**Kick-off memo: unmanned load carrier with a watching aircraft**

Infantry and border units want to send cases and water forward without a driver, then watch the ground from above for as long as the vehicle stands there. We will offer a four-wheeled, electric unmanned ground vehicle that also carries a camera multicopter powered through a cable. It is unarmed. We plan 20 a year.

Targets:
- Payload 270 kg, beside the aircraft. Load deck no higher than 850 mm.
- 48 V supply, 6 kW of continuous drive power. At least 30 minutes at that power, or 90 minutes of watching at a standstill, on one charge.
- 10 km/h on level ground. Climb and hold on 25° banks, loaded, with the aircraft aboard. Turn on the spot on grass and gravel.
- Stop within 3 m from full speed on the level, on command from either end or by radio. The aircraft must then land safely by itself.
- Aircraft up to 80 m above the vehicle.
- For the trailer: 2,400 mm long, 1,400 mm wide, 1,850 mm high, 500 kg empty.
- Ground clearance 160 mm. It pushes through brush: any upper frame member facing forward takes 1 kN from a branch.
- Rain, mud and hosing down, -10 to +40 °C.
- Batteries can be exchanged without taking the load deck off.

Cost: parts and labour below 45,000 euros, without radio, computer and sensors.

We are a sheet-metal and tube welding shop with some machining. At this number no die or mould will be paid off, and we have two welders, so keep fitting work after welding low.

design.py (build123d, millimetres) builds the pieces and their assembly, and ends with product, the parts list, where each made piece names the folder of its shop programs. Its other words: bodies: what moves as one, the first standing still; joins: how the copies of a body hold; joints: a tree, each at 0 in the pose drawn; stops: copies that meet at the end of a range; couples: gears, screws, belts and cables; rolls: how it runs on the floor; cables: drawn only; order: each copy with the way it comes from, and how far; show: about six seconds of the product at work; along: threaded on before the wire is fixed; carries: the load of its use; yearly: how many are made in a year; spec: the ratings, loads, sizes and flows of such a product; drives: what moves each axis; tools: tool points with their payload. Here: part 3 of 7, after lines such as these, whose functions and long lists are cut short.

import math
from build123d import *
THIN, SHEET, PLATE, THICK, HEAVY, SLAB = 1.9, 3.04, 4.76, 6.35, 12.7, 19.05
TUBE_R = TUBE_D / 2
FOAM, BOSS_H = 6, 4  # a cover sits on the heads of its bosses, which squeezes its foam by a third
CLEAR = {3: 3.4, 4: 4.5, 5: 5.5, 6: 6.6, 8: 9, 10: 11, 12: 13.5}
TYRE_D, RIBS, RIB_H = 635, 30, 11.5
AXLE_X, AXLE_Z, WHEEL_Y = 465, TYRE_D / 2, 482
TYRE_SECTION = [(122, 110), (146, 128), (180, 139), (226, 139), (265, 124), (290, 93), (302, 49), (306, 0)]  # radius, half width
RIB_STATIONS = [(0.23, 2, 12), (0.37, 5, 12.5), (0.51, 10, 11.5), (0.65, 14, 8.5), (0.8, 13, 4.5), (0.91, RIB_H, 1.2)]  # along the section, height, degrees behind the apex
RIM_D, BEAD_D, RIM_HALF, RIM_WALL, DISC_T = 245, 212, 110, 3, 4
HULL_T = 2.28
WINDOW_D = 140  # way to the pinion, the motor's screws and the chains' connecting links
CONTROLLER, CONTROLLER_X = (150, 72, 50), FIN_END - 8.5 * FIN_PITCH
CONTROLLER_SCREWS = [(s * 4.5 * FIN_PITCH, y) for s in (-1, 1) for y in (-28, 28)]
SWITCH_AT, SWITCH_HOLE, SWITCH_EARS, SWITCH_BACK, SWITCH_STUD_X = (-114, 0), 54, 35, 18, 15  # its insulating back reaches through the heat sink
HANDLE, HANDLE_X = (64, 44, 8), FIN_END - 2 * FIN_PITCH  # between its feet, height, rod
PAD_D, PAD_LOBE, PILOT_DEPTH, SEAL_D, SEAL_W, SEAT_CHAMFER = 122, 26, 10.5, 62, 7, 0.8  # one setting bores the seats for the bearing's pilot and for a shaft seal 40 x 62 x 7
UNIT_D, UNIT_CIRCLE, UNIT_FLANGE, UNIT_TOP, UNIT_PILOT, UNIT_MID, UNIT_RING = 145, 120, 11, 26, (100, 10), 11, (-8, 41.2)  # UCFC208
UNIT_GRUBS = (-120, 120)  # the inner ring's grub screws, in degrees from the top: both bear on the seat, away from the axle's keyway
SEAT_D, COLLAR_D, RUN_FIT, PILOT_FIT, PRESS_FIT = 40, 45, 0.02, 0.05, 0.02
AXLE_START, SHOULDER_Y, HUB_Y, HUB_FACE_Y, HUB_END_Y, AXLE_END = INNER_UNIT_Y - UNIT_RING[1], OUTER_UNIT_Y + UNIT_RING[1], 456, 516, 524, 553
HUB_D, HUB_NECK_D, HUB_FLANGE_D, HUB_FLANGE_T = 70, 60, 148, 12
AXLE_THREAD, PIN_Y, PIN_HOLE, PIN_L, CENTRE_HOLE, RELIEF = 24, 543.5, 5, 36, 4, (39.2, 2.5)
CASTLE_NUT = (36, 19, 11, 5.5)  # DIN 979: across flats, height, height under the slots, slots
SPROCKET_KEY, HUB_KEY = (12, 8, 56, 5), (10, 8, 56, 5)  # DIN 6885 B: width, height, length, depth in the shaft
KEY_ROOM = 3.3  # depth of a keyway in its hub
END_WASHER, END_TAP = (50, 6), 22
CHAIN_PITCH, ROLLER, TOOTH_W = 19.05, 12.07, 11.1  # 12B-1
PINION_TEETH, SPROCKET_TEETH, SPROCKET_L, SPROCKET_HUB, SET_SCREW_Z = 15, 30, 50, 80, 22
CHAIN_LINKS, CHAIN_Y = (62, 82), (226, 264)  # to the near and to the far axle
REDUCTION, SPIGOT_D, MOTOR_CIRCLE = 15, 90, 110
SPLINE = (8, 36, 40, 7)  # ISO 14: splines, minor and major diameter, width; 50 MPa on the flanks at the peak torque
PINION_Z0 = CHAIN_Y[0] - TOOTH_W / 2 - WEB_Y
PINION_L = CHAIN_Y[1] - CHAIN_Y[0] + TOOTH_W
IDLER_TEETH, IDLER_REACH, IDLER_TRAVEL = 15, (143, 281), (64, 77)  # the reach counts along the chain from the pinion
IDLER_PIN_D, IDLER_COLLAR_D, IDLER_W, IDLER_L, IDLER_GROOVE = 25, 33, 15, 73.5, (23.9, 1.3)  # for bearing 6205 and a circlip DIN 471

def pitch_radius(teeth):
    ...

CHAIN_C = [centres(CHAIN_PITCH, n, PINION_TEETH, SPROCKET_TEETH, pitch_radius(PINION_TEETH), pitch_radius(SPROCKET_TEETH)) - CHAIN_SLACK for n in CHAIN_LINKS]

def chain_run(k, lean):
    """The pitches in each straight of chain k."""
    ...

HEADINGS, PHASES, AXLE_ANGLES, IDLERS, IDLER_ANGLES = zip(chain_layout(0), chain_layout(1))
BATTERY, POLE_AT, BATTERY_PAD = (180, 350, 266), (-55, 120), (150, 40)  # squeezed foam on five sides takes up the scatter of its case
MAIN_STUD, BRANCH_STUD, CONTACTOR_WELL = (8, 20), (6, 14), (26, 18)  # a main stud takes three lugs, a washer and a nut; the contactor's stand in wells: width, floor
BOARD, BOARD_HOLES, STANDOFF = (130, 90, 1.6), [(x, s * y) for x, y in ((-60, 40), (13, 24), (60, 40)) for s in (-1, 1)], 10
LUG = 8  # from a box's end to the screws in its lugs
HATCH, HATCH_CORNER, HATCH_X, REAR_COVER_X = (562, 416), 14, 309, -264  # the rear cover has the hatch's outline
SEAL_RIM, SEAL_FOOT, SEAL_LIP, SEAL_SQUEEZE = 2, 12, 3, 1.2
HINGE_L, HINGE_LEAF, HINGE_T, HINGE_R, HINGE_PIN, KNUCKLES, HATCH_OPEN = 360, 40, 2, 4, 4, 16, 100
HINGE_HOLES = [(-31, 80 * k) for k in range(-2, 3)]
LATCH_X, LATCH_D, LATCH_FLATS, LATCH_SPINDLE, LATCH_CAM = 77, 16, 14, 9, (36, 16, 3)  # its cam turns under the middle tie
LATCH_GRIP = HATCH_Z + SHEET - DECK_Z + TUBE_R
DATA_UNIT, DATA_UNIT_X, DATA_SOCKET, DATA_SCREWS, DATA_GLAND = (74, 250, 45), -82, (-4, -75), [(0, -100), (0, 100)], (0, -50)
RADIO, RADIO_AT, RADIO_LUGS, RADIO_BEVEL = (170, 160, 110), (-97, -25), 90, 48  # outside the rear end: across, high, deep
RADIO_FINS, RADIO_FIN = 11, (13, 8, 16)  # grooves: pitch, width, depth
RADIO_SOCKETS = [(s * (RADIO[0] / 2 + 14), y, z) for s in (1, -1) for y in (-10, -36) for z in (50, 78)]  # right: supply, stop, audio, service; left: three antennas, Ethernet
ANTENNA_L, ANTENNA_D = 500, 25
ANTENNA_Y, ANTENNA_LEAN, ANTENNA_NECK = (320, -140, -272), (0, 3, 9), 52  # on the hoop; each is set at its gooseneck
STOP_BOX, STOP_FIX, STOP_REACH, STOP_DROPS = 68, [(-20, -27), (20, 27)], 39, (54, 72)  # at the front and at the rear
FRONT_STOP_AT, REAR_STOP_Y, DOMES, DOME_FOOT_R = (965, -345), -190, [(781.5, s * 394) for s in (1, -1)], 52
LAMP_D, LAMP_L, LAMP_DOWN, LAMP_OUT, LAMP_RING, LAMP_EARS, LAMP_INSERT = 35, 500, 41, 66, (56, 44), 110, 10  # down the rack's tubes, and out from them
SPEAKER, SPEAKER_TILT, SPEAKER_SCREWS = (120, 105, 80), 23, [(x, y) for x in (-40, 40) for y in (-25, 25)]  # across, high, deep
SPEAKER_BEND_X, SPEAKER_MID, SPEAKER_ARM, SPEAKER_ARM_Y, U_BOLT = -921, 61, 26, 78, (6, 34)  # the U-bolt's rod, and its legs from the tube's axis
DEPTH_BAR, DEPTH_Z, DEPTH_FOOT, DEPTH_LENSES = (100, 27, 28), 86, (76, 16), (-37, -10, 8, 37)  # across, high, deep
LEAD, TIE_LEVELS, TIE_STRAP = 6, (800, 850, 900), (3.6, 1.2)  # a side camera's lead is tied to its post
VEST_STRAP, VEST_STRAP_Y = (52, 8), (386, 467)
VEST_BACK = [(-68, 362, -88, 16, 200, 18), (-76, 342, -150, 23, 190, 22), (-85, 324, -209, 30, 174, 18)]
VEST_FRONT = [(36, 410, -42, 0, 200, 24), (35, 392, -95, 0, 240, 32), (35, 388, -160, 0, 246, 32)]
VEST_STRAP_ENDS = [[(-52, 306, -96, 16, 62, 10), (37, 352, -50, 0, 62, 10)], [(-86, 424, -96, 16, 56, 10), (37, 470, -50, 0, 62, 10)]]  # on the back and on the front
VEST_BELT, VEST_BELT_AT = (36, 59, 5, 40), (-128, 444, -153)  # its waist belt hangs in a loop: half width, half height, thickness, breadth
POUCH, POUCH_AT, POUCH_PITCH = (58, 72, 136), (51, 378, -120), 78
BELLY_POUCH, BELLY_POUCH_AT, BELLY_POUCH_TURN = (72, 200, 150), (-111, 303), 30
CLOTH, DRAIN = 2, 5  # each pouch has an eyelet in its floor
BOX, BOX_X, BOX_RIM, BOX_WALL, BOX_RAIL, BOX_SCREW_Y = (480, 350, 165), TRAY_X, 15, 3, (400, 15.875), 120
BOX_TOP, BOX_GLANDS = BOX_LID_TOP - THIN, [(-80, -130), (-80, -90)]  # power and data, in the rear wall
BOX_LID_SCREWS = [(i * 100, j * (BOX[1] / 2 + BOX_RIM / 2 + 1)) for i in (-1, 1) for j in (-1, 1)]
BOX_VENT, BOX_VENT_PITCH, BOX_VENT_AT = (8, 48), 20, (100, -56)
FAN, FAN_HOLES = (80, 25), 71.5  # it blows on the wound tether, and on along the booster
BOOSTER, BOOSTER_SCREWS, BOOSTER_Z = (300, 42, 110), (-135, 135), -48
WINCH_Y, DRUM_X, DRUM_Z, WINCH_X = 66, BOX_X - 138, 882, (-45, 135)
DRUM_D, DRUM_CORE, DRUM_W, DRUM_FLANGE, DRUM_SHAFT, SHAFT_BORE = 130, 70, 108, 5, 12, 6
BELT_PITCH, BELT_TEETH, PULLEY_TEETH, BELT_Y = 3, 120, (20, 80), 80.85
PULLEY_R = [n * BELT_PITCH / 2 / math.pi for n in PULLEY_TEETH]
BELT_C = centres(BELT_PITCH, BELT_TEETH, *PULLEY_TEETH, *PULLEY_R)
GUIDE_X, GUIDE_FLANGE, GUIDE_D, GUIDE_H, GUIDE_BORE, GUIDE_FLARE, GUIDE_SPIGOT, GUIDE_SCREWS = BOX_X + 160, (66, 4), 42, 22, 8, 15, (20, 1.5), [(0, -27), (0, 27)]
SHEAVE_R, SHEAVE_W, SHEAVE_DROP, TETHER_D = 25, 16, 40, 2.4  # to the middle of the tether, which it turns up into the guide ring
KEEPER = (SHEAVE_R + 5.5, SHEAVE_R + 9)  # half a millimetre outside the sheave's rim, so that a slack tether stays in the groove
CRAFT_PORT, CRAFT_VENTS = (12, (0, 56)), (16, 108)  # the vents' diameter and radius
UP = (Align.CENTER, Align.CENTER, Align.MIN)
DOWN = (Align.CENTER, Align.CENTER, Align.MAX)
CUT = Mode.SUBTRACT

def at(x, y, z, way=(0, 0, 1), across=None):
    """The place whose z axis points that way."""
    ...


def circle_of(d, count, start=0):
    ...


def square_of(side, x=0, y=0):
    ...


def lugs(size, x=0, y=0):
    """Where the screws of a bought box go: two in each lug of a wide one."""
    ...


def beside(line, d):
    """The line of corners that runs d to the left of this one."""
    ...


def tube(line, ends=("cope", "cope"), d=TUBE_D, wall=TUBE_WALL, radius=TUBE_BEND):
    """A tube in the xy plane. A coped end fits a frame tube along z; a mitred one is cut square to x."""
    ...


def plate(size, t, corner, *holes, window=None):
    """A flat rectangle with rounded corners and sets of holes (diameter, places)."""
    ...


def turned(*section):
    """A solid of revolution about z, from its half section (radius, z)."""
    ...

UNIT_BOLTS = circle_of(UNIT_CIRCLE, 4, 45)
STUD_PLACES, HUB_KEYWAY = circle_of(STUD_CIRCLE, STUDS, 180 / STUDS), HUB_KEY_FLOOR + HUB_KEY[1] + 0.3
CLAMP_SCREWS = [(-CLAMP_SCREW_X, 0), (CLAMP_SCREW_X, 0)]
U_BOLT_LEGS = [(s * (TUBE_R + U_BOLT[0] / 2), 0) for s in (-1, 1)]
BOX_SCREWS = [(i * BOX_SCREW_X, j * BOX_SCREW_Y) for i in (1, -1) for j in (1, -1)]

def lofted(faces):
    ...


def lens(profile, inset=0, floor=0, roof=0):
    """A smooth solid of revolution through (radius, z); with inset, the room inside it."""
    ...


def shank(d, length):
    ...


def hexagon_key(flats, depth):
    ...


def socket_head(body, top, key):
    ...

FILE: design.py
def make_cap_screw(d, length):  # ISO 4762
    head, key = {3: (5.5, 2.5), 4: (7, 3), 5: (8.5, 4), 6: (10, 5), 8: (13, 6), 10: (16, 8), 12: (18, 10)}[d]
    return socket_head(turned(*shank(d, length), (head / 2, 0), (head / 2, 0.9 * d), (head / 2 - 0.1 * d, d), (0, d)), d, key)


def make_button_screw(d, length):  # ISO 7380
    head, key = {3: (5.7, 2), 4: (7.6, 2.5), 5: (9.5, 3), 6: (10.5, 4), 8: (14, 5), 10: (17.5, 6)}[d]
    top = 0.55 * d
    return socket_head(turned(*shank(d, length), (head / 2, 0), (head / 2, 0.15 * top), (0.44 * head, 0.45 * top), (0.34 * head, 0.8 * top), (0.23 * head, top), (0, top)), top, key * 0.9)


def make_set_screw(d, length):  # ISO 4026
    return socket_head(turned(*shank(d, length), (0, 0)), 0, d / 2)


def make_tapping_screw():
    with BuildPart() as screw:
        add(turned((0, -13), (0.3, -13), (1.45, -10.7), (1.45, 0), (2.75, 0), (2.75, 1.4), (1.8, 2.4), (0, 2.4)))
        with Locations((0, 0, 2.4)):
            Box(2.8, 0.6, 2.4, mode=CUT)
            Box(0.6, 2.8, 2.4, mode=CUT)
    return screw.part


def hexagon(flats, height, bore=0, flange=None, length=0, d=0):
    """A nut, or with a length a bolt; flange is (diameter, thickness)."""
    with BuildPart() as part:
        with BuildSketch():
            RegularPolygon(flats / 2, 6, major_radius=False)
        extrude(amount=height)
        Cone(0.475 * flats + 1.732 * height, 0.475 * flats, height, align=UP, mode=Mode.INTERSECT)
        if flange:
            add(turned((0, 0), (flange[0] / 2, 0), (flange[0] / 2, flange[1]), (flats / 2 - 0.5, flange[1] + 0.22 * (flange[0] - flats)), (0, flange[1])))
        if length:
            add(turned(*shank(d, length), (0, 0)))
        if bore:
            Cylinder(bore / 2, height, align=UP, mode=CUT)
    return part.part


def ring(bore, d, height, z=0):
    return turned((bore / 2, z), (d / 2, z), (d / 2, z + height), (bore / 2, z + height))


def make_key(width, height, length, _):  # DIN 6885 B
    with BuildPart() as key:
        Box(length, width, height, align=UP)
        chamfer(key.edges(), 0.3)
    return key.part


def make_lock_nut():  # ISO 10511 M4
    with BuildPart() as nut:
        add(hexagon(7, 3.2, bore=4))
        add(turned((2, 3), (3.3, 3), (3.3, 4.5), (2.8, 5), (2, 5)))
    return nut.part


def make_cap_nut():
    with BuildPart() as nut:
        add(hexagon(17, 17))
        Cylinder(10 / 2, 15, align=UP, mode=CUT)
    return nut.part


def make_castle_nut():
    flats, height, solid, slot = CASTLE_NUT
    with BuildPart() as nut:
        add(hexagon(flats, solid), rotation=(0, 0, 30))
        Cylinder(flats / 2 - 1, height, align=UP)
        Cylinder(AXLE_THREAD / 2, height, align=UP, mode=CUT)
        with Locations(*[Pos(0, 0, solid) * Rot(0, 0, turn) for turn in (0, 60, 120)]):
            Box(flats, slot, height, align=UP, mode=CUT)
    return nut.part


def make_grommet(length, width, t, lip):
    """A rubber ring for an oval hole in a sheet that reaches from z = 0 to t."""
    with BuildPart() as grommet:
        for more, low, high, mode in ((0, 0, t, Mode.ADD), (lip, -2, 0, Mode.ADD), (lip, t, t + 2, Mode.ADD), (-lip, -2, t + 2, CUT)):
            with BuildSketch(Plane.XY.offset(low)):
                SlotOverall(length + 2 * more, width + 2 * more)
            extrude(amount=high - low, mode=mode)
        faces = grommet.faces().filter_by(Plane.XY).sort_by(Axis.Z)
        fillet([edge for face in faces for edge in face.outer_wire().edges()], 0.8)
    return grommet.part


def make_craft_bush():  # the plate reaches from z = 0 up
    r = CRAFT_PORT[0] / 2
    with BuildPart() as bush:
        add(turned((r - 0.7, -1.5), (r + 1.5, -1.5), (r + 1.5, 0), (r - 0.1, 0), (r - 0.1, SHEET + 0.1), (r + 0.3, SHEET + 0.1), (r - 0.4, SHEET + 3), (r - 1, SHEET + 3), (r - 1, -1.2)))
        with PolarLocations(r, 6):  # slits between its fingers
            Box(4, 1.2, SHEET + 3, align=UP, mode=CUT)
    return bush.part


def make_side_plug():  # the wall reaches from z = 0 down, and squeezes the neck by an eighth
    r = WINDOW_D / 2 + 0.6
    return turned((0, 0), (r - 5, 0), (r - 5, -HULL_T - 3), (r - 1, -HULL_T - 3), (r + 2, -HULL_T), (r, -HULL_T), (r, 0), (r + 6, 0), (r + 5, BOSS_H), (0, BOSS_H))


def make_cross_pin():  # spring pin ISO 8752, through the slots of the axle nut
    wall, slot = 1, 0.6
    with BuildPart() as pin:
        Cylinder(PIN_HOLE / 2, PIN_L, align=DOWN)
        chamfer(pin.edges().filter_by(GeomType.CIRCLE), 1, wall / 2)
        Cylinder(PIN_HOLE / 2 - wall, PIN_L, align=DOWN, mode=CUT)
        with Locations((0, -PIN_HOLE / 2)):
            Box(slot, PIN_HOLE, PIN_L, align=DOWN, mode=CUT)
    return pin.part


def make_standoff():
    with BuildPart() as standoff:
        Cylinder(3.25, STANDOFF, align=UP)
        chamfer(standoff.edges().filter_by(GeomType.CIRCLE), 0.44)
        with BuildSketch():
            RegularPolygon(5.5 / 2, 6, major_radius=False, rotation=30)
            Circle(3 / 2, mode=CUT)
        extrude(amount=STANDOFF, mode=Mode.INTERSECT)
    return standoff.part


def make_circlip(groove, t, size=1):  # DIN 471; its lugs and its back grow with size
    inner, lug = groove / 2, 3.35 * size
    with BuildPart() as clip:
        with BuildSketch():
            with Locations((0, 0.36 * size)):
                Circle(inner + 1.44 * size)
            with Locations((-lug, -inner / 2), (lug, -inner / 2)):
                Rectangle(lug, groove, align=(Align.CENTER, Align.MAX))
            Circle(inner + lug, mode=Mode.INTERSECT)
            Circle(inner, mode=CUT)
            Rectangle(lug, groove, align=(Align.CENTER, Align.MAX), mode=CUT)
            with Locations(*[(s * lug, -math.sqrt((inner + lug / 2) ** 2 - lug ** 2)) for s in (-1, 1)]):
                Circle(lug / 4, mode=CUT)
        extrude(amount=t)
    return clip.part


# ======== bought: hatch
def edge_seal(gap):
    """A profile joined to a ring: its rim covers a cover's edge, and two lips press on the deck, which lies so far below z = 0."""
    with BuildPart() as seal:
        for outer, inner, low, high, mode in ((SEAL_RIM, 0, 0, SHEET, Mode.ADD), (SEAL_RIM, -SEAL_FOOT, -gap - SEAL_SQUEEZE, 0, Mode.ADD), (SEAL_RIM - SEAL_LIP, SEAL_LIP - SEAL_FOOT, -gap - SEAL_SQUEEZE, -2, CUT)):
            with BuildSketch(Plane.XY.offset(low)):
                for more, way in ((outer, Mode.ADD), (inner, CUT)):
                    RectangleRounded(HATCH[0] + 2 * more, HATCH[1] + 2 * more, HATCH_CORNER + more, mode=way)
            extrude(amount=high - low, mode=mode)
    return seal.part


KNUCKLE_L = HINGE_L / KNUCKLES
KNUCKLE_Y = [(k + 0.5) * KNUCKLE_L - HINGE_L / 2 for k in range(KNUCKLES)]


def make_hinge_moving_leaf():  # the pin runs along y
    with BuildPart() as leaf:
        with BuildSketch(Plane.XZ):
            with Locations((0, -HINGE_R)):
                Rectangle(HINGE_LEAF, HINGE_T, align=(Align.MAX, Align.MIN))
            Circle(HINGE_R)
            Circle(HINGE_PIN / 2 + 0.03, mode=CUT)
        extrude(amount=HINGE_L / 2, both=True)
        with Locations(*[(0, y) for y in KNUCKLE_Y[::2]]):
            Box(2 * HINGE_R + 1.4, KNUCKLE_L + 0.2, 3 * HINGE_R, mode=CUT)
        with Locations(*HINGE_HOLES):
            Cylinder(CLEAR[4] / 2, 3 * HINGE_R, mode=CUT)
    return leaf.part


def make_hinge_fixed_leaf():  # it hangs down, and carries the pin and a stop on each knuckle
    with BuildPart() as leaf:
        with Locations(at(0, 0, 0, (1, 0, 0), (0, 0, 1))):
            add(make_hinge_moving_leaf())
        with Locations(*[Rot(0, HATCH_OPEN, 0) * Pos(0, y, HINGE_T - HINGE_R) for y in KNUCKLE_Y[::2]]):
            Box(2 * HINGE_R, KNUCKLE_L - 1, HINGE_R, align=(Align.MAX, Align.CENTER, Align.MIN))
        with Locations(*[at(0, y, 0, (0, 1, 0)) for y in KNUCKLE_Y[::2]]):
            Cylinder(HINGE_R - 1, KNUCKLE_L - 0.2)
        Cylinder(HINGE_PIN / 2, HINGE_L, rotation=(90, 0, 0))
    return leaf.part


def make_latch_body():  # the hatch's top face is z = 0
    with BuildPart() as body:
        Cylinder(LATCH_D / 2, LATCH_GRIP - 0.1, align=DOWN)
        Box(LATCH_D, LATCH_FLATS, 2 * LATCH_GRIP, mode=Mode.INTERSECT)
        add(turned((0, 0), (10, 0), (10, 1), (8.5, 2.5), (0, 2.5)))
        Cylinder(LATCH_SPINDLE / 2 + 0.05, 2 * LATCH_GRIP, mode=CUT)
        Cylinder(6.05, 3, align=UP, mode=CUT)
    return body.part


def make_latch_spindle():
    with BuildPart() as spindle:
        add(turned((0, -LATCH_GRIP), (LATCH_SPINDLE / 2, -LATCH_GRIP), (LATCH_SPINDLE / 2, 0), (6, 0), (6, 2.5), (0, 2.5)))
        with Locations((0, 0, 2.5)):
            Box(12, 2, 3.6, mode=CUT)
        with Locations((0, 0, -LATCH_GRIP)):
            Box(6, 6, LATCH_CAM[2] - 0.2, align=DOWN)
            Cylinder(4 / 2, 16, mode=CUT)
    return spindle.part


def make_latch_cam():
    reach, width, t = LATCH_CAM
    with BuildPart() as cam:
        with BuildSketch(Plane.XY.offset(-LATCH_GRIP)):
            with Locations((width / 4 - reach / 2, 0)):
                SlotOverall(reach + width / 2, width)
        extrude(amount=-t)
        chamfer(cam.edges().group_by(Axis.Z)[-1], SEAL_SQUEEZE)  # it rides under the tie, and draws the hatch down
        Box(6.05, 6.05, 3 * LATCH_GRIP, mode=CUT)
    return cam.part


# ======== bought: wheels
def make_tyre():
    section = [*[(r, -w) for r, w in TYRE_SECTION], *TYRE_SECTION[-2::-1]]
    inside = beside(section, 9)
    with BuildLine(Plane.XZ) as skin:
        Spline(*section)
    faces = []
    for u, height, lag in [*[(s / 2, h, a) for s, h, a in RIB_STATIONS], (0.5, RIB_H, 0), *[(1 - s / 2, h, a) for s, h, a in RIB_STATIONS[::-1]]]:
        point, along = skin.line @ u, skin.line % u
        out, foot, top = Vector(along.Z, 0, -along.X), 4.5 + height / 2, 1.5 + height / 8
        outline = [point + out * h + Vector(0, y, 0) for y, h in ((-foot, -4), (foot, -4), (top, height), (-top, height))]
        faces.append(Face(Wire.make_polygon([p.rotate(Axis.Z, -lag) for p in outline])))
    rib = lofted(faces)
    with BuildPart() as tyre:
        with BuildSketch(Plane.XZ):
            with BuildLine():
                Spline(*section)
                Spline(*inside)
                for s, a, b in ((-1, section[0], inside[0]), (1, section[-1], inside[-1])):
                    Polyline(a, (BEAD_D / 2, s * RIM_HALF), (BEAD_D / 2, s * (RIM_HALF - 12)), b)
            make_face()
        revolve(axis=Axis.Z)
        with PolarLocations(0, RIBS):
            add(rib)
        with BuildSketch(Plane.XZ):  # the bead that rings each side wall
            with Locations(*[(TYRE_SECTION[2][0] - 14, s * (TYRE_SECTION[2][1] - 3.5)) for s in (-1, 1)]):
                Rectangle(3, 5)
        revolve(axis=Axis.Z)
    return tyre.part


def make_rim():
    seat, lip, well, disc = BEAD_D / 2, RIM_D / 2, BEAD_D / 2 - 12, HUB_FACE_Y - WHEEL_Y
    half = [(lip + 2, RIM_HALF + 7), (lip - 3, RIM_HALF), (seat, RIM_HALF), (seat, RIM_HALF - 26), (well, RIM_HALF - 40)]
    outside = [*half, *[(r, -z) for r, z in half[::-1]]]
    with BuildPart() as rim:
        add(turned(*outside, *beside(outside, -RIM_WALL)[::-1]))
        add(turned((HUB_D / 2 + 0.1, disc), (78, disc), (well - 1, disc - 14), (well - 1, disc - 9), (79, disc + DISC_T), (HUB_D / 2 + 0.1, disc + DISC_T)))
        with Locations(*[(x, y, disc) for x, y in STUD_PLACES]):
            Cylinder(13 / 2, DISC_T, align=UP, mode=CUT)
        with Locations(Pos(well - 2, 0, disc + 16) * Rot(0, -35, 0)):  # valve
            Cylinder(3.5, 28, align=UP)
    return rim.part


# ======== bought: drive line
def make_unit_housing():
    pilot, bore = (UNIT_PILOT[0] - PILOT_FIT) / 2, 38
    with BuildPart() as housing:
        add(turned((bore, -UNIT_PILOT[1]), (pilot - 1, -UNIT_PILOT[1]), (pilot, 1 - UNIT_PILOT[1]), (pilot, 0), (UNIT_D / 2, 0), (UNIT_D / 2, UNIT_FLANGE), (49.5, UNIT_FLANGE), (47, UNIT_TOP), (bore, UNIT_TOP)))
        with Locations(at(44, 0, 19, (1, 0, 0))):  # grease nipple
            Cylinder(3.5, 10, align=UP)
            Cylinder(2.2, 14, align=UP)
        with Locations((0, 0, UNIT_MID)):
            Sphere(40.05, mode=CUT)
        with Locations(*UNIT_BOLTS):
            Cylinder(14 / 2, UNIT_FLANGE, align=UP, mode=CUT)
    return housing.part


def make_unit_outer_ring():
    with BuildPart() as outer:
        Sphere(40)
        Cylinder(80, 21, mode=Mode.INTERSECT)
        Cylinder(25.95, 21, mode=CUT)
        with Locations((0, 0, -10.5), (0, 0, 10.5)):  # the seals lie a little deep
            Cylinder(34.36, 2.4, mode=CUT)
    return outer.part


def make_unit_inner_ring():
    length = UNIT_RING[1] - UNIT_RING[0]
    with BuildPart() as inner:
        Cylinder(25.9, length, align=UP)
        chamfer(inner.edges().filter_by(GeomType.CIRCLE), 0.6)
        Cylinder(SEAT_D / 2, length, align=UP, mode=CUT)
        for turn in UNIT_GRUBS:
            with Locations(Rot(0, 0, turn) * at(25.9, 0, length - 8, (1, 0, 0), (0, 0, -1))):
                Cylinder(4, 1.6, mode=CUT)
                add(hexagon_key(4, 3), mode=CUT)
    return inner.part


def make_shaft_seal():
    r, h, w = SEAT_D / 2, (SEAL_D - SEAT_D) / 2, SEAL_W
    case = [(0.93, 0), (1, 0.1), (1, 0.9), (0.93, 1), (0.76, 1), (0.72, 0.95), (0.72, 0.28)]
    lips = [(0.3, 0.28), (0.25, 0.42), (0.4, 0.6), (0.36, 0.88), (0.23, 0.95), (0, 0.72), (0.205, 0.28), (0, 0.1), (0, 0.04), (0.22, 0)]
    return turned(*[(r + a * h, b * w) for a, b in case], *[(r + a * w, b * w) for a, b in lips])


def toothed(teeth):
    """A 12B tooth ring about z = 0, with a gap along +x."""
    p, seat, flank, t = pitch_radius(teeth), 0.505 * ROLLER, 0.12 * ROLLER * (teeth + 2), math.radians(70 - 45 / teeth)
    tip_r, side = p + 4.3, 0.13 * CHAIN_PITCH
    end, (fx, fy) = (p - seat * math.cos(t), seat * math.sin(t)), (p - (seat + flank) * math.cos(t), (seat + flank) * math.sin(t))
    far, r = math.hypot(fx, fy), tip_r + 0.3
    turn = math.atan2(fy, fx) - math.acos((far ** 2 + r ** 2 - flank ** 2) / (2 * far * r))
    tip = (r * math.cos(turn), r * math.sin(turn))
    a = (math.atan2(end[1] - fy, end[0] - fx) + math.atan2(tip[1] - fy, tip[0] - fx)) / 2
    on = (fx + flank * math.cos(a), fy + flank * math.sin(a))
    with BuildSketch() as gap:
        with BuildLine():
            ThreePointArc(end, (p - seat, 0), (end[0], -end[1]))
            ThreePointArc((end[0], -end[1]), (on[0], -on[1]), (tip[0], -tip[1]))
            Polyline((tip[0], -tip[1]), (r + 1, -tip[1]), (r + 1, tip[1]), tip)
            ThreePointArc(tip, on, end)
        make_face()
    with BuildPart() as wheel:
        root, half = tip_r - CHAIN_PITCH / 2, TOOTH_W / 2
        add(turned((0, -half), (root, -half), (tip_r, side - half), (tip_r, half - side), (root, half), (0, half)))
        with BuildSketch(Plane.XY.offset(-half)):
            with PolarLocations(0, teeth):
                add(gap.sketch)
        extrude(amount=TOOTH_W, mode=CUT)
    return wheel.part


def keyed(blank, bore, key):
    with BuildPart() as part:
        add(blank)
        with BuildSketch():
            Circle(bore / 2)
            Rectangle(bore / 2 + KEY_ROOM, key[0], align=(Align.MIN, Align.CENTER))
        extrude(amount=100, both=True, mode=CUT)
    return part.part


def make_sprocket():
    with BuildPart() as sprocket:
        add(toothed(SPROCKET_TEETH))
        Cylinder(SPROCKET_HUB / 2, SPROCKET_L - TOOTH_W / 2, align=UP)
        with Locations(at(0, 0, SET_SCREW_Z, (1, 0, 0))):
            Cylinder(8 / 2, SPROCKET_HUB, align=UP, mode=CUT)
    return keyed(sprocket.part, SEAT_D, SPROCKET_KEY)


def splined(play, length):
    """The room of a splined bore, or with play the shaft."""
    count, minor, major, width = SPLINE
    with BuildPart() as shaft:
        with BuildSketch():
            with PolarLocations(minor / 2, count):
                Rectangle(2 * (major - minor), width)
            Circle((major - 10 * play) / 2, mode=Mode.INTERSECT)
            Circle((minor - play) / 2)
        extrude(amount=length)
    return shaft.part


def make_double_pinion():
    with BuildPart() as pinion:
        with Locations((0, 0, TOOTH_W / 2), (0, 0, PINION_L - TOOTH_W / 2)):
            add(toothed(PINION_TEETH))
        Cylinder(69 / 2, PINION_L, align=UP)
        add(splined(0, PINION_L), mode=CUT)
    return pinion.part


def make_idler_sprocket():  # with the outer ring of its bearing
    with BuildPart() as idler:
        add(toothed(IDLER_TEETH))
        Cylinder(30, IDLER_W - 0.6)
        Cylinder(34.1 / 2, IDLER_W, mode=CUT)
    return idler.part


def link_places(k):
    """The middle of each link of chain k, clockwise from the pinion's top."""
    r1, r2, c = pitch_radius(PINION_TEETH), pitch_radius(SPROCKET_TEETH), CHAIN_C[k]
    a = math.asin((r1 - r2) / c)
    run, wrap = chain_run(k, math.degrees(a)), SPROCKET_TEETH * (0.5 - a / math.pi)
    step, pins = c * math.cos(a) / run, []
    for s in (n + PHASES[k] for n in range(CHAIN_LINKS[k])):
        if s < run:
            pins.append(Vector(r1 * math.sin(a), r1 * math.cos(a)) + Vector(math.cos(a), -math.sin(a)) * s * step)
        elif s < run + wrap:
            pins.append(Vector(c, 0) + Vector(0, r2).rotate(Axis.Z, -math.degrees(a) - (s - run) * 360 / SPROCKET_TEETH))
        elif s < 2 * run + wrap:
            pins.append(Vector(c + r2 * math.sin(a), -r2 * math.cos(a)) - Vector(math.cos(a), math.sin(a)) * (s - run - wrap) * step)
        else:
            pins.append(Vector(0, -r1).rotate(Axis.Z, math.degrees(a) - (s - 2 * run - wrap) * 360 / PINION_TEETH))
    return [Location((p + q) / 2, (0, 0, math.degrees(math.atan2(q.Y - p.Y, q.X - p.X)))) for p, q in zip(pins, pins[1:] + pins[:1])]


def make_chain(k):
    links = []
    for inner_w, over, pin_d, pin_l, bore in ((11.68, 15.62, ROLLER, 11.68, 5.8), (15.72, 19.32, 5.72, 22.7, 0)):  # an inner and an outer link
        with BuildPart() as link:
            with BuildSketch(Plane.XY.offset(inner_w / 2), Plane.XY.offset(-over / 2)):
                SlotCenterToCenter(CHAIN_PITCH, 16.13)
            extrude(amount=(over - inner_w) / 2)
            with Locations((-CHAIN_PITCH / 2, 0), (CHAIN_PITCH / 2, 0)):
                Cylinder(pin_d / 2, pin_l)
                if bore:
                    Cylinder(bore / 2, over, mode=CUT)
        links.append(link.part.solid())
    return Part(Compound([links[n % 2].moved(place) for n, place in enumerate(link_places(k))]).wrapped)


# The gearmotor: its flange lies on z = 0, the shaft points to +z, the terminal box to +x.
GEAR_END, MOTOR_END, BRAKE_END = -100, -225, -280

def make_reducer_case():
    with BuildPart() as case:
        add(turned((23.1, 4), (SPIGOT_D / 2 - 1, 4), (SPIGOT_D / 2, 3), (SPIGOT_D / 2, 0), (65, 0), (65, -26), (61, -28), (61, -86), (80, -90), (80, GEAR_END), (12, GEAR_END), (12, -92), (52, -92), (52, -28), (23.1, -28)))
        with Locations(*circle_of(MOTOR_CIRCLE, 4, 45)):
            Cylinder(10 / 2, 20, align=DOWN, mode=CUT)
    return case.part


def make_reducer_output():  # shaft, carrier and planets
    end, shaft = PINION_Z0 + PINION_L - 0.5, splined(0.03, PINION_L - 0.5)
    with BuildPart() as output:
        add(turned((0, -38), (48, -38), (48, -28.1), (23, -28.1), (23, PINION_Z0), (0, PINION_Z0)))
        with Locations((0, 0, PINION_Z0)):
            add(shaft)
        with Locations((0, 0, end)):
            add(turned((SPLINE[1] / 2 - 1, 0), (SPLINE[2] / 2 + 1, -4), (SPLINE[2] / 2 + 1, 0)), mode=CUT)
            Cylinder(10 / 2, END_TAP + 2, align=DOWN, mode=CUT)
        with Locations(*[(x, y, -38) for x, y in circle_of(63, 3)]):
            Cylinder(6, 50, align=DOWN)
            with Locations((0, 0, -2), (0, 0, -28)):
                Cylinder(20, 22, align=DOWN)
    return output.part


def make_motor_housing():
    fins = [p for z in range(-118, -212, -13) for p in ((78, z), (85, z), (85, z - 5), (78, z - 5))]
    with BuildPart() as housing:
        add(turned((11.1, GEAR_END), (80, GEAR_END), (80, -110), (78, -110), *fins, (78, MOTOR_END), (11.1, MOTOR_END), (11.1, -215), (70, -215), (70, -112), (11.1, -112)))
        with Locations((91, 0, -162)):
            Box(36, 64, 70)
    return housing.part


def make_motor_stator():
    return turned((45, -132), (49, -132), (49, -118), (65, -118), (65, -132), (70, -132), (70, -195), (65, -195), (65, -209), (49, -209), (49, -195), (45, -195))


def make_motor_rotor():  # magnets, shaft and sun
    return turned((0, -40), (11, -40), (11, -132), (44.3, -132), (44.3, -195), (11, -195), (11, MOTOR_END), (10, MOTOR_END), (10, BRAKE_END - 10), (0, BRAKE_END - 10))


def make_brake_body():
    with BuildPart() as brake:
        add(turned((21.5, MOTOR_END - 10.3), (65, MOTOR_END - 10.3), (65, BRAKE_END + 1.5), (63.5, BRAKE_END), (21.5, BRAKE_END)))
        with Locations(*[(x, y, MOTOR_END) for x, y in circle_of(112, 3)]):
            Cylinder(5, 58, align=DOWN)
        with Locations(at(0, 0, MOTOR_END - 20, (1, 1, 0), (0, 0, 1))):  # the release lever, for towing; it is reached through the service port
            with Locations((0, 0, 60)):
                Cylinder(4, 60, align=UP)
            with Locations((0, 0, 122)):
                Sphere(8)
    return brake.part


def make_brake_disc():
    return turned((10, MOTOR_END - 0.1), (47.5, MOTOR_END - 0.1), (47.5, MOTOR_END - 10), (21, MOTOR_END - 10), (21, MOTOR_END - 25), (10, MOTOR_END - 25))


def make_encoder():
    return turned((10.5, BRAKE_END), (29, BRAKE_END), (29, BRAKE_END - 18), (27, BRAKE_END - 20), (0, BRAKE_END - 20), (0, BRAKE_END - 11), (10.5, BRAKE_END - 11))


# ======== bought: electrics
def make_box_unit(size, studs=(), fins=0, screw=4, stud=MAIN_STUD, well=None):
    """A housing with two screw lugs, terminal studs on top or in wells, and cooling fins."""
    length, width, height = size
    with BuildPart() as unit:
        with BuildSketch():
            RectangleRounded(length, width, 4)
        extrude(amount=height)
        add(plate((length + 4 * LUG - 2, width), 3, 4, (CLEAR[screw], lugs(size))))
        if fins:
            with Locations((0, 0, height)), GridLocations((length - 24) / (fins - 1), 0, fins, 1):
                Box((length - 24) / fins / 2, width, 16, mode=CUT)
        for x, y in studs:
            with Locations((x, y, well[1] if well else height)):
                if well:
                    with Locations((0, well[0] / 2)):
                        Box(well[0], width, height, align=(Align.CENTER, Align.MAX, Align.MIN), mode=CUT)
                Cylinder(stud[0] / 2, stud[1], align=UP)
    return unit.part


def make_radio():  # its back lies on z = 0, with y up
    (width, height, depth), (pitch, groove, fin) = RADIO, RADIO_FIN
    with BuildPart() as radio:
        Box(*RADIO, align=UP)
        chamfer(radio.edges().filter_by(Axis.X).group_by(Axis.Z)[-1].sort_by(Axis.Y)[0], RADIO_BEVEL)
        fillet(radio.edges(), 3)
        with Locations((0, 0, depth)), GridLocations(pitch, 0, RADIO_FINS, 1):
            Box(groove, height, 2 * fin, mode=CUT)
        with Locations(*[(s * width / 2, 0, depth - fin - pitch * k) for s in (-1, 1) for k in range(7)]):  # the sides are finned above the sockets
            Box(fin, height, groove, align=(Align.CENTER, Align.MIN, Align.CENTER), mode=CUT)
        add(plate((width + 4 * LUG - 2, RADIO_LUGS), 3, 4, (CLEAR[4], lugs((width, RADIO_LUGS)))))
        with Locations(*[at(*spot, (spot[0], 0, 0)) for spot in RADIO_SOCKETS]):
            Cylinder(7, 14, align=DOWN)
    return radio.part


def make_battery():
    length, width, height = BATTERY
    with BuildPart() as battery:
        with BuildSketch():
            RectangleRounded(length, width, 8)
        extrude(amount=height)
        fillet(battery.edges().group_by(Axis.Z)[-1], 5)
        with Locations((POLE_AT[0], 0, height), (-POLE_AT[0], 0, height)):  # two sunk handles, beside the strap
            Box(56, 120, 36, align=DOWN, mode=CUT)
            Box(16, 120, 10, align=DOWN)
        with Locations((POLE_AT[0], -POLE_AT[1], height), (*POLE_AT, height)):
            Cylinder(11, 6, align=UP)
            Cylinder(4, 18, align=UP)
    return battery.part


CONTROLLER_STUDS = [(x, 0) for x in (-56, -28, 0, 28, 56)]


def make_controller():
    with BuildPart() as controller:
        add(plate(CONTROLLER, CONTROLLER[2], 6))
        with Locations(*CONTROLLER_SCREWS):
            Cylinder(5 / 2, 12, align=UP, mode=CUT)
        with Locations(*[(x, y, CONTROLLER[2]) for x, y in CONTROLLER_STUDS]):
            Cylinder(4, 10, align=UP)
    return controller.part


def make_socket():
    with BuildPart() as socket:
        add(turned((0, -15), (8, -15), (8, 0), (10, 0), (10, 4), (6, 4), (6, -5), (4.2, -5), (4.2, 3.5), (0, 3.5)))
        with Locations((4.2, 0, 4)):
            Box(0.8, 1, 16, mode=CUT)
    return socket.part


def make_plug():
    return turned((4.35, -4.5), (6, -4.5), (6, 4), (10, 4), (10, 10), (9.5, 10), (9.5, 40), (8, 42), (7, 50), (3.2, 50), (3.2, 38), (0, 38), (0, 4.5), (4.35, 4.5))


def make_gland(bore=10):
    with BuildPart() as gland:
        add(hexagon(19, 3.5, length=8, d=16))
        add(turned((0, 3), (7.6, 3), (7.6, 5.5), (10.6, 5.5), (10.6, 19), (7.6, 25), (0, 25)))
        Cylinder(bore / 2, 60, mode=CUT)
    return gland.part


def make_tether_grip():
    with BuildPart() as grip:
        add(hexagon(11, 4, length=10, d=8))
        add(turned((0, 3), (5, 3), (5, 14), (2.5, 24), (0, 24)))
        Cylinder(2.5 / 2, 60, mode=CUT)
    return grip.part


def make_breather():
    return hexagon(19, 9, length=8, d=16)


def make_panel_unit(knob):
    """The battery isolator with its key, or the charging socket with its cap. A wall parts the two studs."""
    with BuildPart() as unit:
        with BuildSketch():
            SlotOverall(2 * SWITCH_EARS + 14, 30, rotation=90)
            Circle(SWITCH_HOLE / 2 + 4)
            with Locations((0, -SWITCH_EARS), (0, SWITCH_EARS)):
                Circle(CLEAR[5] / 2, mode=CUT)
        extrude(amount=4)
        add(turned((0, 0), (25, 0), (25, 22), (18, 28), (0, 28)))
        with Locations((0, 0, 28)):
            Box(44, 9, 16, align=UP) if knob else Cylinder(16, 10, align=UP)
        Cylinder(SWITCH_HOLE / 2 - 0.5, SWITCH_BACK, align=DOWN)
        with Locations((0, 0, -SWITCH_BACK)):
            Box(3, 44, MAIN_STUD[1], align=DOWN)
            with Locations((-SWITCH_STUD_X, 0), (SWITCH_STUD_X, 0)):
                Cylinder(MAIN_STUD[0] / 2, MAIN_STUD[1] - 4, align=DOWN)
    return unit.part


def make_push_button(d, length):
    with BuildPart() as button:
        add(hexagon(d + 3, 3, length=length, d=d))
        Cylinder(d / 2 - 1, 6, align=UP)
    return button.part


def make_sink_handle():
    span, height, rod = HANDLE
    with BuildPart() as handle:
        add(tube([(-span / 2, 0), (-span / 2, height - rod / 2), (span / 2, height - rod / 2), (span / 2, 0)], ("square", "square"), rod, rod / 2, 10))
        with Locations(*[at(s * span / 2, 0, 0, (0, 1, 0)) for s in (-1, 1)]):
            Cylinder(5 / 2, 12, align=UP, mode=CUT)
    return handle.part


def make_antenna(lean):
    r, top = ANTENNA_D / 2, ANTENNA_L - ANTENNA_NECK
    coils = [p for z in range(10, 80, 5) for p in ((r + 1.5, z), (r - 0.5, z + 2.5))]
    with BuildPart() as antenna:
        add(turned(*shank(8, 11), (34, 0), (34, 9), (21, 12), (21, ANTENNA_NECK), (0, ANTENNA_NECK)))
        with Locations(Pos(0, 0, ANTENNA_NECK) * Rot(lean, 0, 0)):
            add(turned((0, -6), (r + 1.5, -6), *coils, (r + 1.5, 80), (r + 1.5, 138), (r, 138), (r, top - 28), (r + 1.5, top - 28), (r + 1.5, top - 3), (r - 1.5, top), (0, top)))
    return antenna.part


def make_camera():  # it looks along +x
    with BuildPart() as camera:
        add(turned(*shank(8, 11), (13, 0), (13, 20), (0, 20)))
        with Locations((-6, 0, 42)):
            Box(44, 50, 52)
        chamfer(camera.edges().filter_by(Axis.X).filter_by(lambda e: e.length > 40), 9)
        with Locations(at(16, 0, 42, (1, 0, 0))):
            add(turned((0, 0), (17, 0), (17, 16), (12, 16), (11, 12), (0, 14)))
    return camera.part


def make_rear_lamp():  # a tube along z, with sunk ends
    r, half = LAMP_D / 2, LAMP_L / 2
    return turned((0, 8 - half), (r - 3, 8 - half), (r - 3, -half), (r - 0.5, -half), (r, 0.5 - half), (r, half - 0.5), (r - 0.5, half), (r - 3, half), (r - 3, half - 8), (0, half - 8))


def make_lamp_cap():  # with the gland for the lead
    return turned((0, 0), (LAMP_D / 2 - 3, 0), (LAMP_D / 2 - 3, 8), (LAMP_D / 2 - 0.5, 8), (LAMP_D / 2 - 0.5, 10), (LAMP_D / 2 - 5, 10), (LAMP_D / 2 - 5, 3), (6, 3), (5, 9), (0, 9))


def make_loudspeaker():  # its back lies on z = 0, with y up
    width, height, depth = SPEAKER
    with BuildPart() as speaker:
        Box(*SPEAKER, align=UP)
        fillet(speaker.edges(), 6)
        with Locations((0, 0, depth - 18)):  # the seam of its front
            add(plate((width + 2, height + 2), 1, 6, window=(width - 2, height - 2, 5)), mode=CUT)
        with Locations((8, 0, depth)), GridLocations(0, 8, 1, 10):  # grille
            Box(width - 44, 3, 6, mode=CUT)
        with Locations(at(17 - width / 2, 0, depth + 9, (0, 1, 0))):  # microphone
            Cylinder(10, 42)
        with Locations(*SPEAKER_SCREWS):
            Cylinder(5 / 2, 12, align=UP, mode=CUT)
    return speaker.part


def make_u_bolt():  # round a frame tube along y
    rod, legs = U_BOLT
    with BuildPart() as bolt:
        with BuildSketch():
            with Locations(U_BOLT_LEGS[1]):
                Circle(rod / 2)
        revolve(axis=Axis.Y, revolution_arc=180)
        with Locations(*U_BOLT_LEGS):
            Cylinder(rod / 2, legs, align=UP)
    return bolt.part


def threaded_base(body):
    """A sensor with two M5 holes below, for its clamp's screws."""
    with BuildPart() as part:
        add(body)
        with Locations(*CLAMP_SCREWS):
            Cylinder(5 / 2, 12, align=UP, mode=CUT)
    return part.part


def make_puck():
    return threaded_base(turned((0, 0), (52, 0), (52, 14), (50, 16), (8, 16), (6, 20), (0, 20)))


def make_lidar():
    with BuildPart() as lidar:
        add(plate((72, 76), 56, 6))
        with Locations((36, 0, 30)):
            Box(4, 56, 34, mode=CUT)
        with Locations(*[at(-36, y, 36, (-1, 0, 0)) for y in (-12, 12)]):
            Cylinder(6, 14, align=UP)
    return threaded_base(lidar.part)


def make_dome():
    with BuildPart() as dome:
        add(lens([(82, 44), (80, 57), (62, 76), (18, 89)]))
        add(turned((0, 34), (46, 34), (82, 44), (0, 44)))
    return dome.part


def make_dome_foot():
    return turned((4, 0), (DOME_FOOT_R, 0), (DOME_FOOT_R, 10), (22, 16), (22, 24), (42, 27), (42, 34), (0, 34), (0, 16), (4, 16))


def make_depth_camera():  # it looks along +x
    (width, height, depth), (foot, foot_h) = DEPTH_BAR, DEPTH_FOOT
    with BuildPart() as camera:
        with BuildSketch(Plane.YZ):
            with Locations((0, DEPTH_Z)):
                SlotOverall(width, height)
        extrude(amount=depth / 2, both=True)
        fillet(camera.edges().group_by(Axis.X)[0], 5)
        add(turned((4, 0), (foot / 2, 0), (foot / 2, foot_h - 3), (foot / 2 - 3, foot_h), (17, foot_h + 5), (12, foot_h + 12), (9, DEPTH_Z - 26), (11, DEPTH_Z - 24), (11, DEPTH_Z - 10), (0, DEPTH_Z - 10), (0, 16), (4, 16)))
        with Locations(at(0, 0, DEPTH_Z / 2, (0, 1, 0))):  # the screw that locks its tilt
            Cylinder(4, 15, align=UP)
    return camera.part


def make_depth_camera_glass():
    width, height, depth = DEPTH_BAR
    with BuildPart() as glass:
        with BuildSketch(Plane.YZ.offset(depth / 2)):
            with Locations((0, DEPTH_Z)):
                SlotOverall(width - 3, height - 3)
        extrude(amount=2)
        with Locations(*[at(depth / 2 + 2, y, DEPTH_Z, (1, 0, 0)) for y in DEPTH_LENSES]):
            Cylinder(5.5, 2, mode=CUT)
    return glass.part


def make_data_unit():  # it parts the tether station's data line from the vehicle's
    length, width, height = DATA_UNIT
    with BuildPart() as unit:
        add(plate(DATA_UNIT, height, 14))
        fillet(unit.edges().group_by(Axis.Z)[-1], 4)
        with Locations((0, 0, height - 12)):  # the seam of its lid
            add(plate((length + 2, width + 2), 0.8, 14, window=(length - 1.6, width - 1.6, 13.2)), mode=CUT)
        with Locations((0, 0, height)), GridLocations(length - 24, width - 24, 2, 2):
            Cylinder(3.5, 4, mode=CUT)
        with Locations(*DATA_SCREWS):
            Cylinder(4 / 2, 10, align=UP, mode=CUT)
        with Locations((*DATA_SOCKET, height)):
            Cylinder(12 / 2, 8, align=DOWN, mode=CUT)
        with Locations(DATA_GLAND):
            Cylinder(8, 18, align=DOWN)
    return unit.part


def make_data_plug():  # its lead leaves along +x
    with BuildPart() as plug:
        add(turned((0, -7), (6, -7), (6, 0), (10, 0), (10, 6), (9, 6), (9, 20), (7, 22), (0, 22)))
        with Locations(at(0, 0, 13, (1, 0, 0))):
            add(turned((0, 0), (6.5, 0), (6.5, 28), (4.5, 38), (0, 38)))
    return plug.part


def make_stop_base():
    with BuildPart() as base:
        add(plate((STOP_BOX, STOP_BOX), 27, 5, (CLEAR[4], [(i * 20, j * 27) for i in (-1, 1) for j in (-1, 1)])))
        with Locations((0, 0, 2.5)):
            add(plate((STOP_BOX - 5, STOP_BOX - 5), 27, 3.75), mode=CUT)
        with Locations((-6, 0, 2.5), (6, 0, 2.5)):  # the two contact blocks
            Box(10, 36, 41, align=UP)
        with BuildSketch(Plane.XZ.offset(STOP_BOX / 2)):  # cable gland
            with Locations((0, 13.5)):
                RegularPolygon(12, 6)
        extrude(amount=5)
        with Locations(at(0, -STOP_BOX / 2 - 5, 13.5, (0, -1, 0))):
            Cone(10, 8, 16, align=UP)
            Cylinder(3.1, 32, mode=CUT)
    return base.part


def make_stop_lid():
    with BuildPart() as lid:
        with Locations((0, 0, 27)):
            add(plate((STOP_BOX, STOP_BOX), 26, 5, (22.2, [(0, 0)])))
        fillet(lid.faces().sort_by(Axis.Z)[-1].outer_wire().edges(), 2)
        with Locations((0, 0, 27)):
            add(plate((STOP_BOX - 5, STOP_BOX - 5), 23.5, 3.75), mode=CUT)
        with Locations(*[(x, y, 53) for x, y in square_of(STOP_BOX - 13)]):
            Cylinder(3, 3, mode=CUT)
    return lid.part


def make_stop_collar():
    return turned((0, 44), (14.5, 44), (14.5, 50.5), (11, 50.5), (11, 53), (14.75, 53), (14.75, 64), (9, 64), (9, 58), (0, 58))


def make_stop_head():
    with BuildPart() as head:
        add(turned((0, 63), (9, 63), (9, 73), (20, 73), (20, 92), (0, 92)))
        fillet(head.edges().group_by(Axis.Z)[-1], 9)
    return head.part


def padding(x, y, z, turn, width, thickness):
    """A level section through a strap or a panel."""
    with BuildSketch(mode=Mode.PRIVATE) as section:
        RectangleRounded(thickness, width, 0.45 * thickness)
    return Pos(x, y, z) * Rot(0, 0, turn) * section.face()


def make_vest():
    width, t = VEST_STRAP
    with BuildPart() as vest:
        for panel in (VEST_BACK, VEST_FRONT):
            add(lofted([padding(*section) for section in panel]))
        for y, ends in zip(VEST_STRAP_Y, VEST_STRAP_ENDS):
            shoulders = [padding(s * (TUBE_R + t / 2), y, 0, 0, width, t) for s in (-1, 1)]
            revolve(shoulders[0], Axis.Y, 180)
            for shoulder, end in zip(shoulders, ends):
                add(lofted([shoulder, padding(*end)]))
            with Locations(Pos(0, y, 0) * Rot(0, 20, 0) * Pos(-TUBE_R - t - 1, 0, 0)):  # buckle
                Box(8, 34, 26)
        a, b, wall, breadth = VEST_BELT
        with BuildSketch(Plane(Pos(VEST_BELT_AT) * Rot(90, 0, 0))):
            Ellipse(a, b)
            Ellipse(a - wall, b - wall, mode=CUT)
        extrude(amount=breadth / 2, both=True)
    return vest.part


def pouch(size):
    """A pouch whose back lies on x = 0, with a flap over its top and a strap down its front."""
    depth, width, height = size
    with BuildPart() as bag:
        Box(depth - 4, width - 4, height - 4, align=(Align.MIN, Align.CENTER, Align.CENTER))
        fillet(bag.edges(), 11)
        with BuildPart() as flap:
            with Locations((1, 0, height / 2)):
                Box(depth - 1, width, 0.42 * height, align=(Align.MIN, Align.CENTER, Align.MAX))
            fillet(flap.edges(), 9)
        with Locations((depth - 3, 0, 0)):
            Box(10, 20, height / 2)
        with BuildPart(mode=CUT) as room:
            with Locations((depth / 2 - 2, 0, 0)):
                Box(*[side - 4 - 2 * CLOTH for side in size])
            fillet(room.edges(), 11 - CLOTH)
        with Locations((depth / 2, 0, 0)):
            Cylinder(DRAIN / 2, height, align=DOWN, mode=CUT)
    return bag.part


def make_front_pouch():  # three pockets on one backing
    pocket = pouch(POUCH)
    with BuildPart() as bag:
        Box(CLOTH - 0.5, 2 * POUCH_PITCH, POUCH[2] - 40, align=(Align.MIN, Align.CENTER, Align.CENTER))
        with GridLocations(0, POUCH_PITCH, 1, 3):
            add(pocket)
    return bag.part


def make_belly_pouch():  # it stands on z = 0
    depth, width, height = BELLY_POUCH

    def filled(inset):
        with BuildPart() as body:
            with BuildSketch(Plane.YZ):
                with Locations((0, height / 2)):
                    RectangleRounded(width - 2 * inset, height - 2 * inset, 52 - inset)
            extrude(amount=depth / 2 - inset, both=True)
            fillet(body.edges().filter_by(Plane.YZ), 24 - inset)
        return body.part
    skin, room = filled(0), filled(CLOTH)
    with BuildPart() as bag:
        add(skin)
        with BuildSketch(Plane.YZ):  # zip
            with Locations((0, height / 2 + 3)):
                RectangleRounded(width + 4, height - 2, 54)
        extrude(amount=-7)
        with BuildPart() as pocket:
            with BuildSketch(Plane.YZ.offset(12 - depth / 2)):
                with Locations((0, height / 2 - 6)):
                    RectangleRounded(width - 40, height - 44, 34)
            extrude(amount=-24)
            fillet(pocket.edges().group_by(Axis.X)[0], 9)
        with Locations(Pos(-depth / 2 - 13, -46, height / 2 + 8) * Rot(-25, 0, 0), Pos(-4, width / 2 + 12, height / 2 + 12) * Rot(-50, 0, 0)):  # the zips' pulls
            Box(5, 48, 5)
        add(room, mode=CUT)
        Cylinder(DRAIN / 2, height / 2, mode=CUT)
    return bag.part


def band(r, drop, width, t):
    """A loop round a frame tube along y and round something of radius r that lies so far below it."""
    lean = math.asin((TUBE_R - r) / drop)
    with BuildPart() as loop:
        with BuildSketch(Plane.XZ):
            for more, mode in ((t, Mode.ADD), (0, CUT)):
                upper, lower = (((radius + more) * math.cos(lean), z - (radius + more) * math.sin(lean)) for radius, z in ((TUBE_R, 0), (r, -drop)))
                with BuildLine():
                    ThreePointArc(upper, (0, TUBE_R + more), (-upper[0], upper[1]))
                    Line((-upper[0], upper[1]), (-lower[0], lower[1]))
                    ThreePointArc((-lower[0], lower[1]), (0, -drop - r - more), lower)
                    Line(lower, upper)
                make_face(mode=mode)
        extrude(amount=width / 2, both=True)
    return loop.part


def make_cable_tie(leads):
    with BuildPart() as tie:
        add(band(LEAD / 2, TUBE_R + (leads - 0.5) * LEAD, *TIE_STRAP))
        with Locations((0, 0, TUBE_R + 0.4)):
            Box(6.4, 6.2, 4.6, align=UP)
    return tie.part


# ======== bought: tether station
def make_box():
    length, width, height = BOX
    with BuildPart() as box:
        with BuildSketch():
            RectangleRounded(length, width, 18)
        extrude(amount=-height)
        fillet(box.edges().group_by(Axis.Z)[0], 10)
        with Locations((0, 0, -4), (0, 0, -24)):
            add(plate((length + 2 * BOX_RIM, width + 2 * BOX_RIM), 4, 20))
        with Locations(*[(i * x, j * width / 2, -1) for i in (-1, 1) for j in (-1, 1) for x in (158, 186, 212)]):  # ribs
            Box(9, 20, height - 16, align=DOWN)
        for d, places in ((CLEAR[6], BOX_SCREWS), (CLEAR[4], BOX_LID_SCREWS)):
            with Locations(*places):
                Cylinder(d / 2, 4, align=DOWN, mode=CUT)
                with Locations((0, 0, -4)):
                    Cylinder(7, 24, align=DOWN, mode=CUT)
        with Locations(*[at(4 - length / 2, *place, (-1, 0, 0)) for place in BOX_GLANDS]):
            Cylinder(14, 10, align=UP)
            Cylinder(16 / 2, 10, align=UP, mode=CUT)
        with Locations(at(0, width / 2, BOX_VENT_AT[1] - 10, (0, 1, 0))):  # a blanked port
            Cylinder(20, 8, align=UP)
            with Locations((0, 0, 2)):
                Cylinder(14, 6, align=UP, mode=CUT)
        with BuildPart(mode=Mode.PRIVATE) as room:
            with BuildSketch():
                RectangleRounded(length - 2 * BOX_WALL, width - 2 * BOX_WALL, 15)
            extrude(amount=BOX_WALL - height)
            fillet(room.edges().group_by(Axis.Z)[0], 7)
        add(room.part, mode=CUT)
        with Locations(*[at(x, -width / 2, BOOSTER_Z, (0, 1, 0)) for x in BOOSTER_SCREWS]):
            Cylinder(CLEAR[6] / 2, 2 * BOX_WALL, mode=CUT)
        with Locations(*[(s * BOX_VENT_AT[0], width / 2, BOX_VENT_AT[1]) for s in (-1, 1)]), GridLocations(BOX_VENT_PITCH, 0, 4, 1):  # the air leaves here
            Box(BOX_VENT[0], 4 * BOX_WALL, BOX_VENT[1], mode=CUT)
        with Locations(at(-length / 2, 0, DRUM_Z - BOX_TOP, (1, 0, 0))):  # and comes in here
            with GridLocations(10, 0, 7, 1):
                Box(6, FAN[0] - 20, 2 * BOX_WALL, mode=CUT)
            with Locations(*square_of(FAN_HOLES)):
                Cylinder(CLEAR[4] / 2, 2 * BOX_WALL, mode=CUT)
        with Locations(*[at(length / 2, s * 72, BOOSTER_Z, (1, 0, 0)) for s in (-1, 1)], *[(s * 200, 0, -height) for s in (-1, 1)]):  # two holes in front, two drains
            Cylinder(7 / 2, 2 * BOX_WALL, mode=CUT)
    return box.part


def make_fan():
    side, depth = FAN
    with BuildPart() as fan:
        add(plate((side, side), depth, 4, (side - 4, [(0, 0)]), (4, square_of(FAN_HOLES))))
        Cylinder(16, depth - 2, align=UP)
        with PolarLocations(side / 4, 4, 45):  # struts
            Box(side / 2, 3, 2, align=UP)
        with PolarLocations(25, 7), Locations(Pos(0, 0, depth / 2 + 1) * Rot(40, 0, 0)):  # blades
            Box(21, 22, 1.5)
    return fan.part


def make_sheave_bracket():  # it hangs from z = 0, round the rising tether
    with BuildPart() as bracket:
        with Locations((0, 0, -8)):
            add(plate((20, GUIDE_FLANGE[0]), 8, 3, (GUIDE_BORE + 2, [(0, 0)]), (4, GUIDE_SCREWS)))
        with BuildSketch(*[Plane.XZ.offset(y) for y in (SHEAVE_W / 2 + 0.1, -SHEAVE_W / 2 - 4.1)]):  # cheeks
            Polygon((-10, -8), (-SHEAVE_R - 9, 4 - SHEAVE_DROP), (-SHEAVE_R - 9, -SHEAVE_DROP - 9), (-SHEAVE_R, -SHEAVE_DROP - KEEPER[1]), (10, -SHEAVE_DROP - KEEPER[1]), (10, -8), align=None)
        extrude(amount=4)
        with BuildSketch(Plane.XZ):
            with Locations((-SHEAVE_R, -SHEAVE_DROP)):
                Circle(KEEPER[1])
                Circle(KEEPER[0], mode=CUT)
                Rectangle(KEEPER[1], KEEPER[1] - 1, align=(Align.MIN, Align.MAX), mode=Mode.INTERSECT)
        extrude(amount=SHEAVE_W / 2 + 0.1, both=True)
        with Locations(at(-SHEAVE_R, 0, -SHEAVE_DROP, (0, 1, 0))):  # load pin
            Cylinder(5, SHEAVE_W + 16)
    return bracket.part


def make_sheave():  # its wide vee takes the tether from either end of the level wind's stroke
    root, rim, half = SHEAVE_R - TETHER_D / 2, SHEAVE_R + 5, SHEAVE_W / 2
    return turned((5.05, -half), (rim, -half), (rim, 1 - half), (root, -TETHER_D / 2), (root, TETHER_D / 2), (rim, half - 1), (rim, half), (5.05, half))


def make_booster():  # its back lies on z = 0
    with BuildPart() as booster:
        with Locations((0, 25)):
            add(plate((BOOSTER[0], BOOSTER[2]), BOOSTER[1], 5))
        with Locations((0, 25, BOOSTER[1])), GridLocations(0, 12, 1, 8):
            Box(BOOSTER[0], 6, 16, mode=CUT)
        with Locations(*[(x, 0) for x in BOOSTER_SCREWS]):
            Cylinder(6 / 2, 14, align=UP, mode=CUT)
    return booster.part


PULLEY_HUB, PULLEY_L, PULLEY_BORE, PULLEY_HUB_D = 7.5, 20.2, (8, DRUM_SHAFT), (16, 33)
PULLEY_MID = PULLEY_HUB + (PULLEY_L - PULLEY_HUB) / 2


def make_pulley(k):  # HTD 3M, with the hole for its set screw
    r = PULLEY_R[k] - 0.38
    with BuildPart() as pulley:
        with BuildSketch(Plane.XY.offset(PULLEY_HUB)):
            Circle(r)
            with PolarLocations(r - 0.3, PULLEY_TEETH[k]):
                Circle(1, mode=CUT)
        extrude(amount=PULLEY_L - PULLEY_HUB)
        with Locations((0, 0, PULLEY_HUB), (0, 0, PULLEY_L - 1.2)):
            Cylinder(r + 2, 1.2, align=UP)
        Cylinder(PULLEY_HUB_D[k] / 2, PULLEY_HUB, align=UP)
        Cylinder(PULLEY_BORE[k] / 2, PULLEY_L, align=UP, mode=CUT)
        with Locations(at(0, 0, PULLEY_HUB / 2, (1, 0, 0))):
            Cylinder(4 / 2, PULLEY_HUB_D[k], align=UP, mode=CUT)
    return pulley.part


def make_belt():  # its teeth lie in the pulleys' grooves and are left off
    a = math.asin((PULLEY_R[0] - PULLEY_R[1]) / BELT_C)
    with BuildPart() as belt:
        with BuildSketch(Plane.XY.offset(-4.5)):
            for h, mode in ((0.8, Mode.ADD), (-0.38, CUT)):
                r1, r2 = PULLEY_R[0] + h, PULLEY_R[1] + h
                p, q = (r1 * math.sin(a), r1 * math.cos(a)), (BELT_C + r2 * math.sin(a), r2 * math.cos(a))
                with BuildLine():
                    Line(p, q)
                    ThreePointArc(q, (BELT_C + r2, 0), (q[0], -q[1]))
                    Line((q[0], -q[1]), (p[0], -p[1]))
                    ThreePointArc((p[0], -p[1]), (-r1, 0), p)
                make_face(mode=mode)
        extrude(amount=9)
    return belt.part
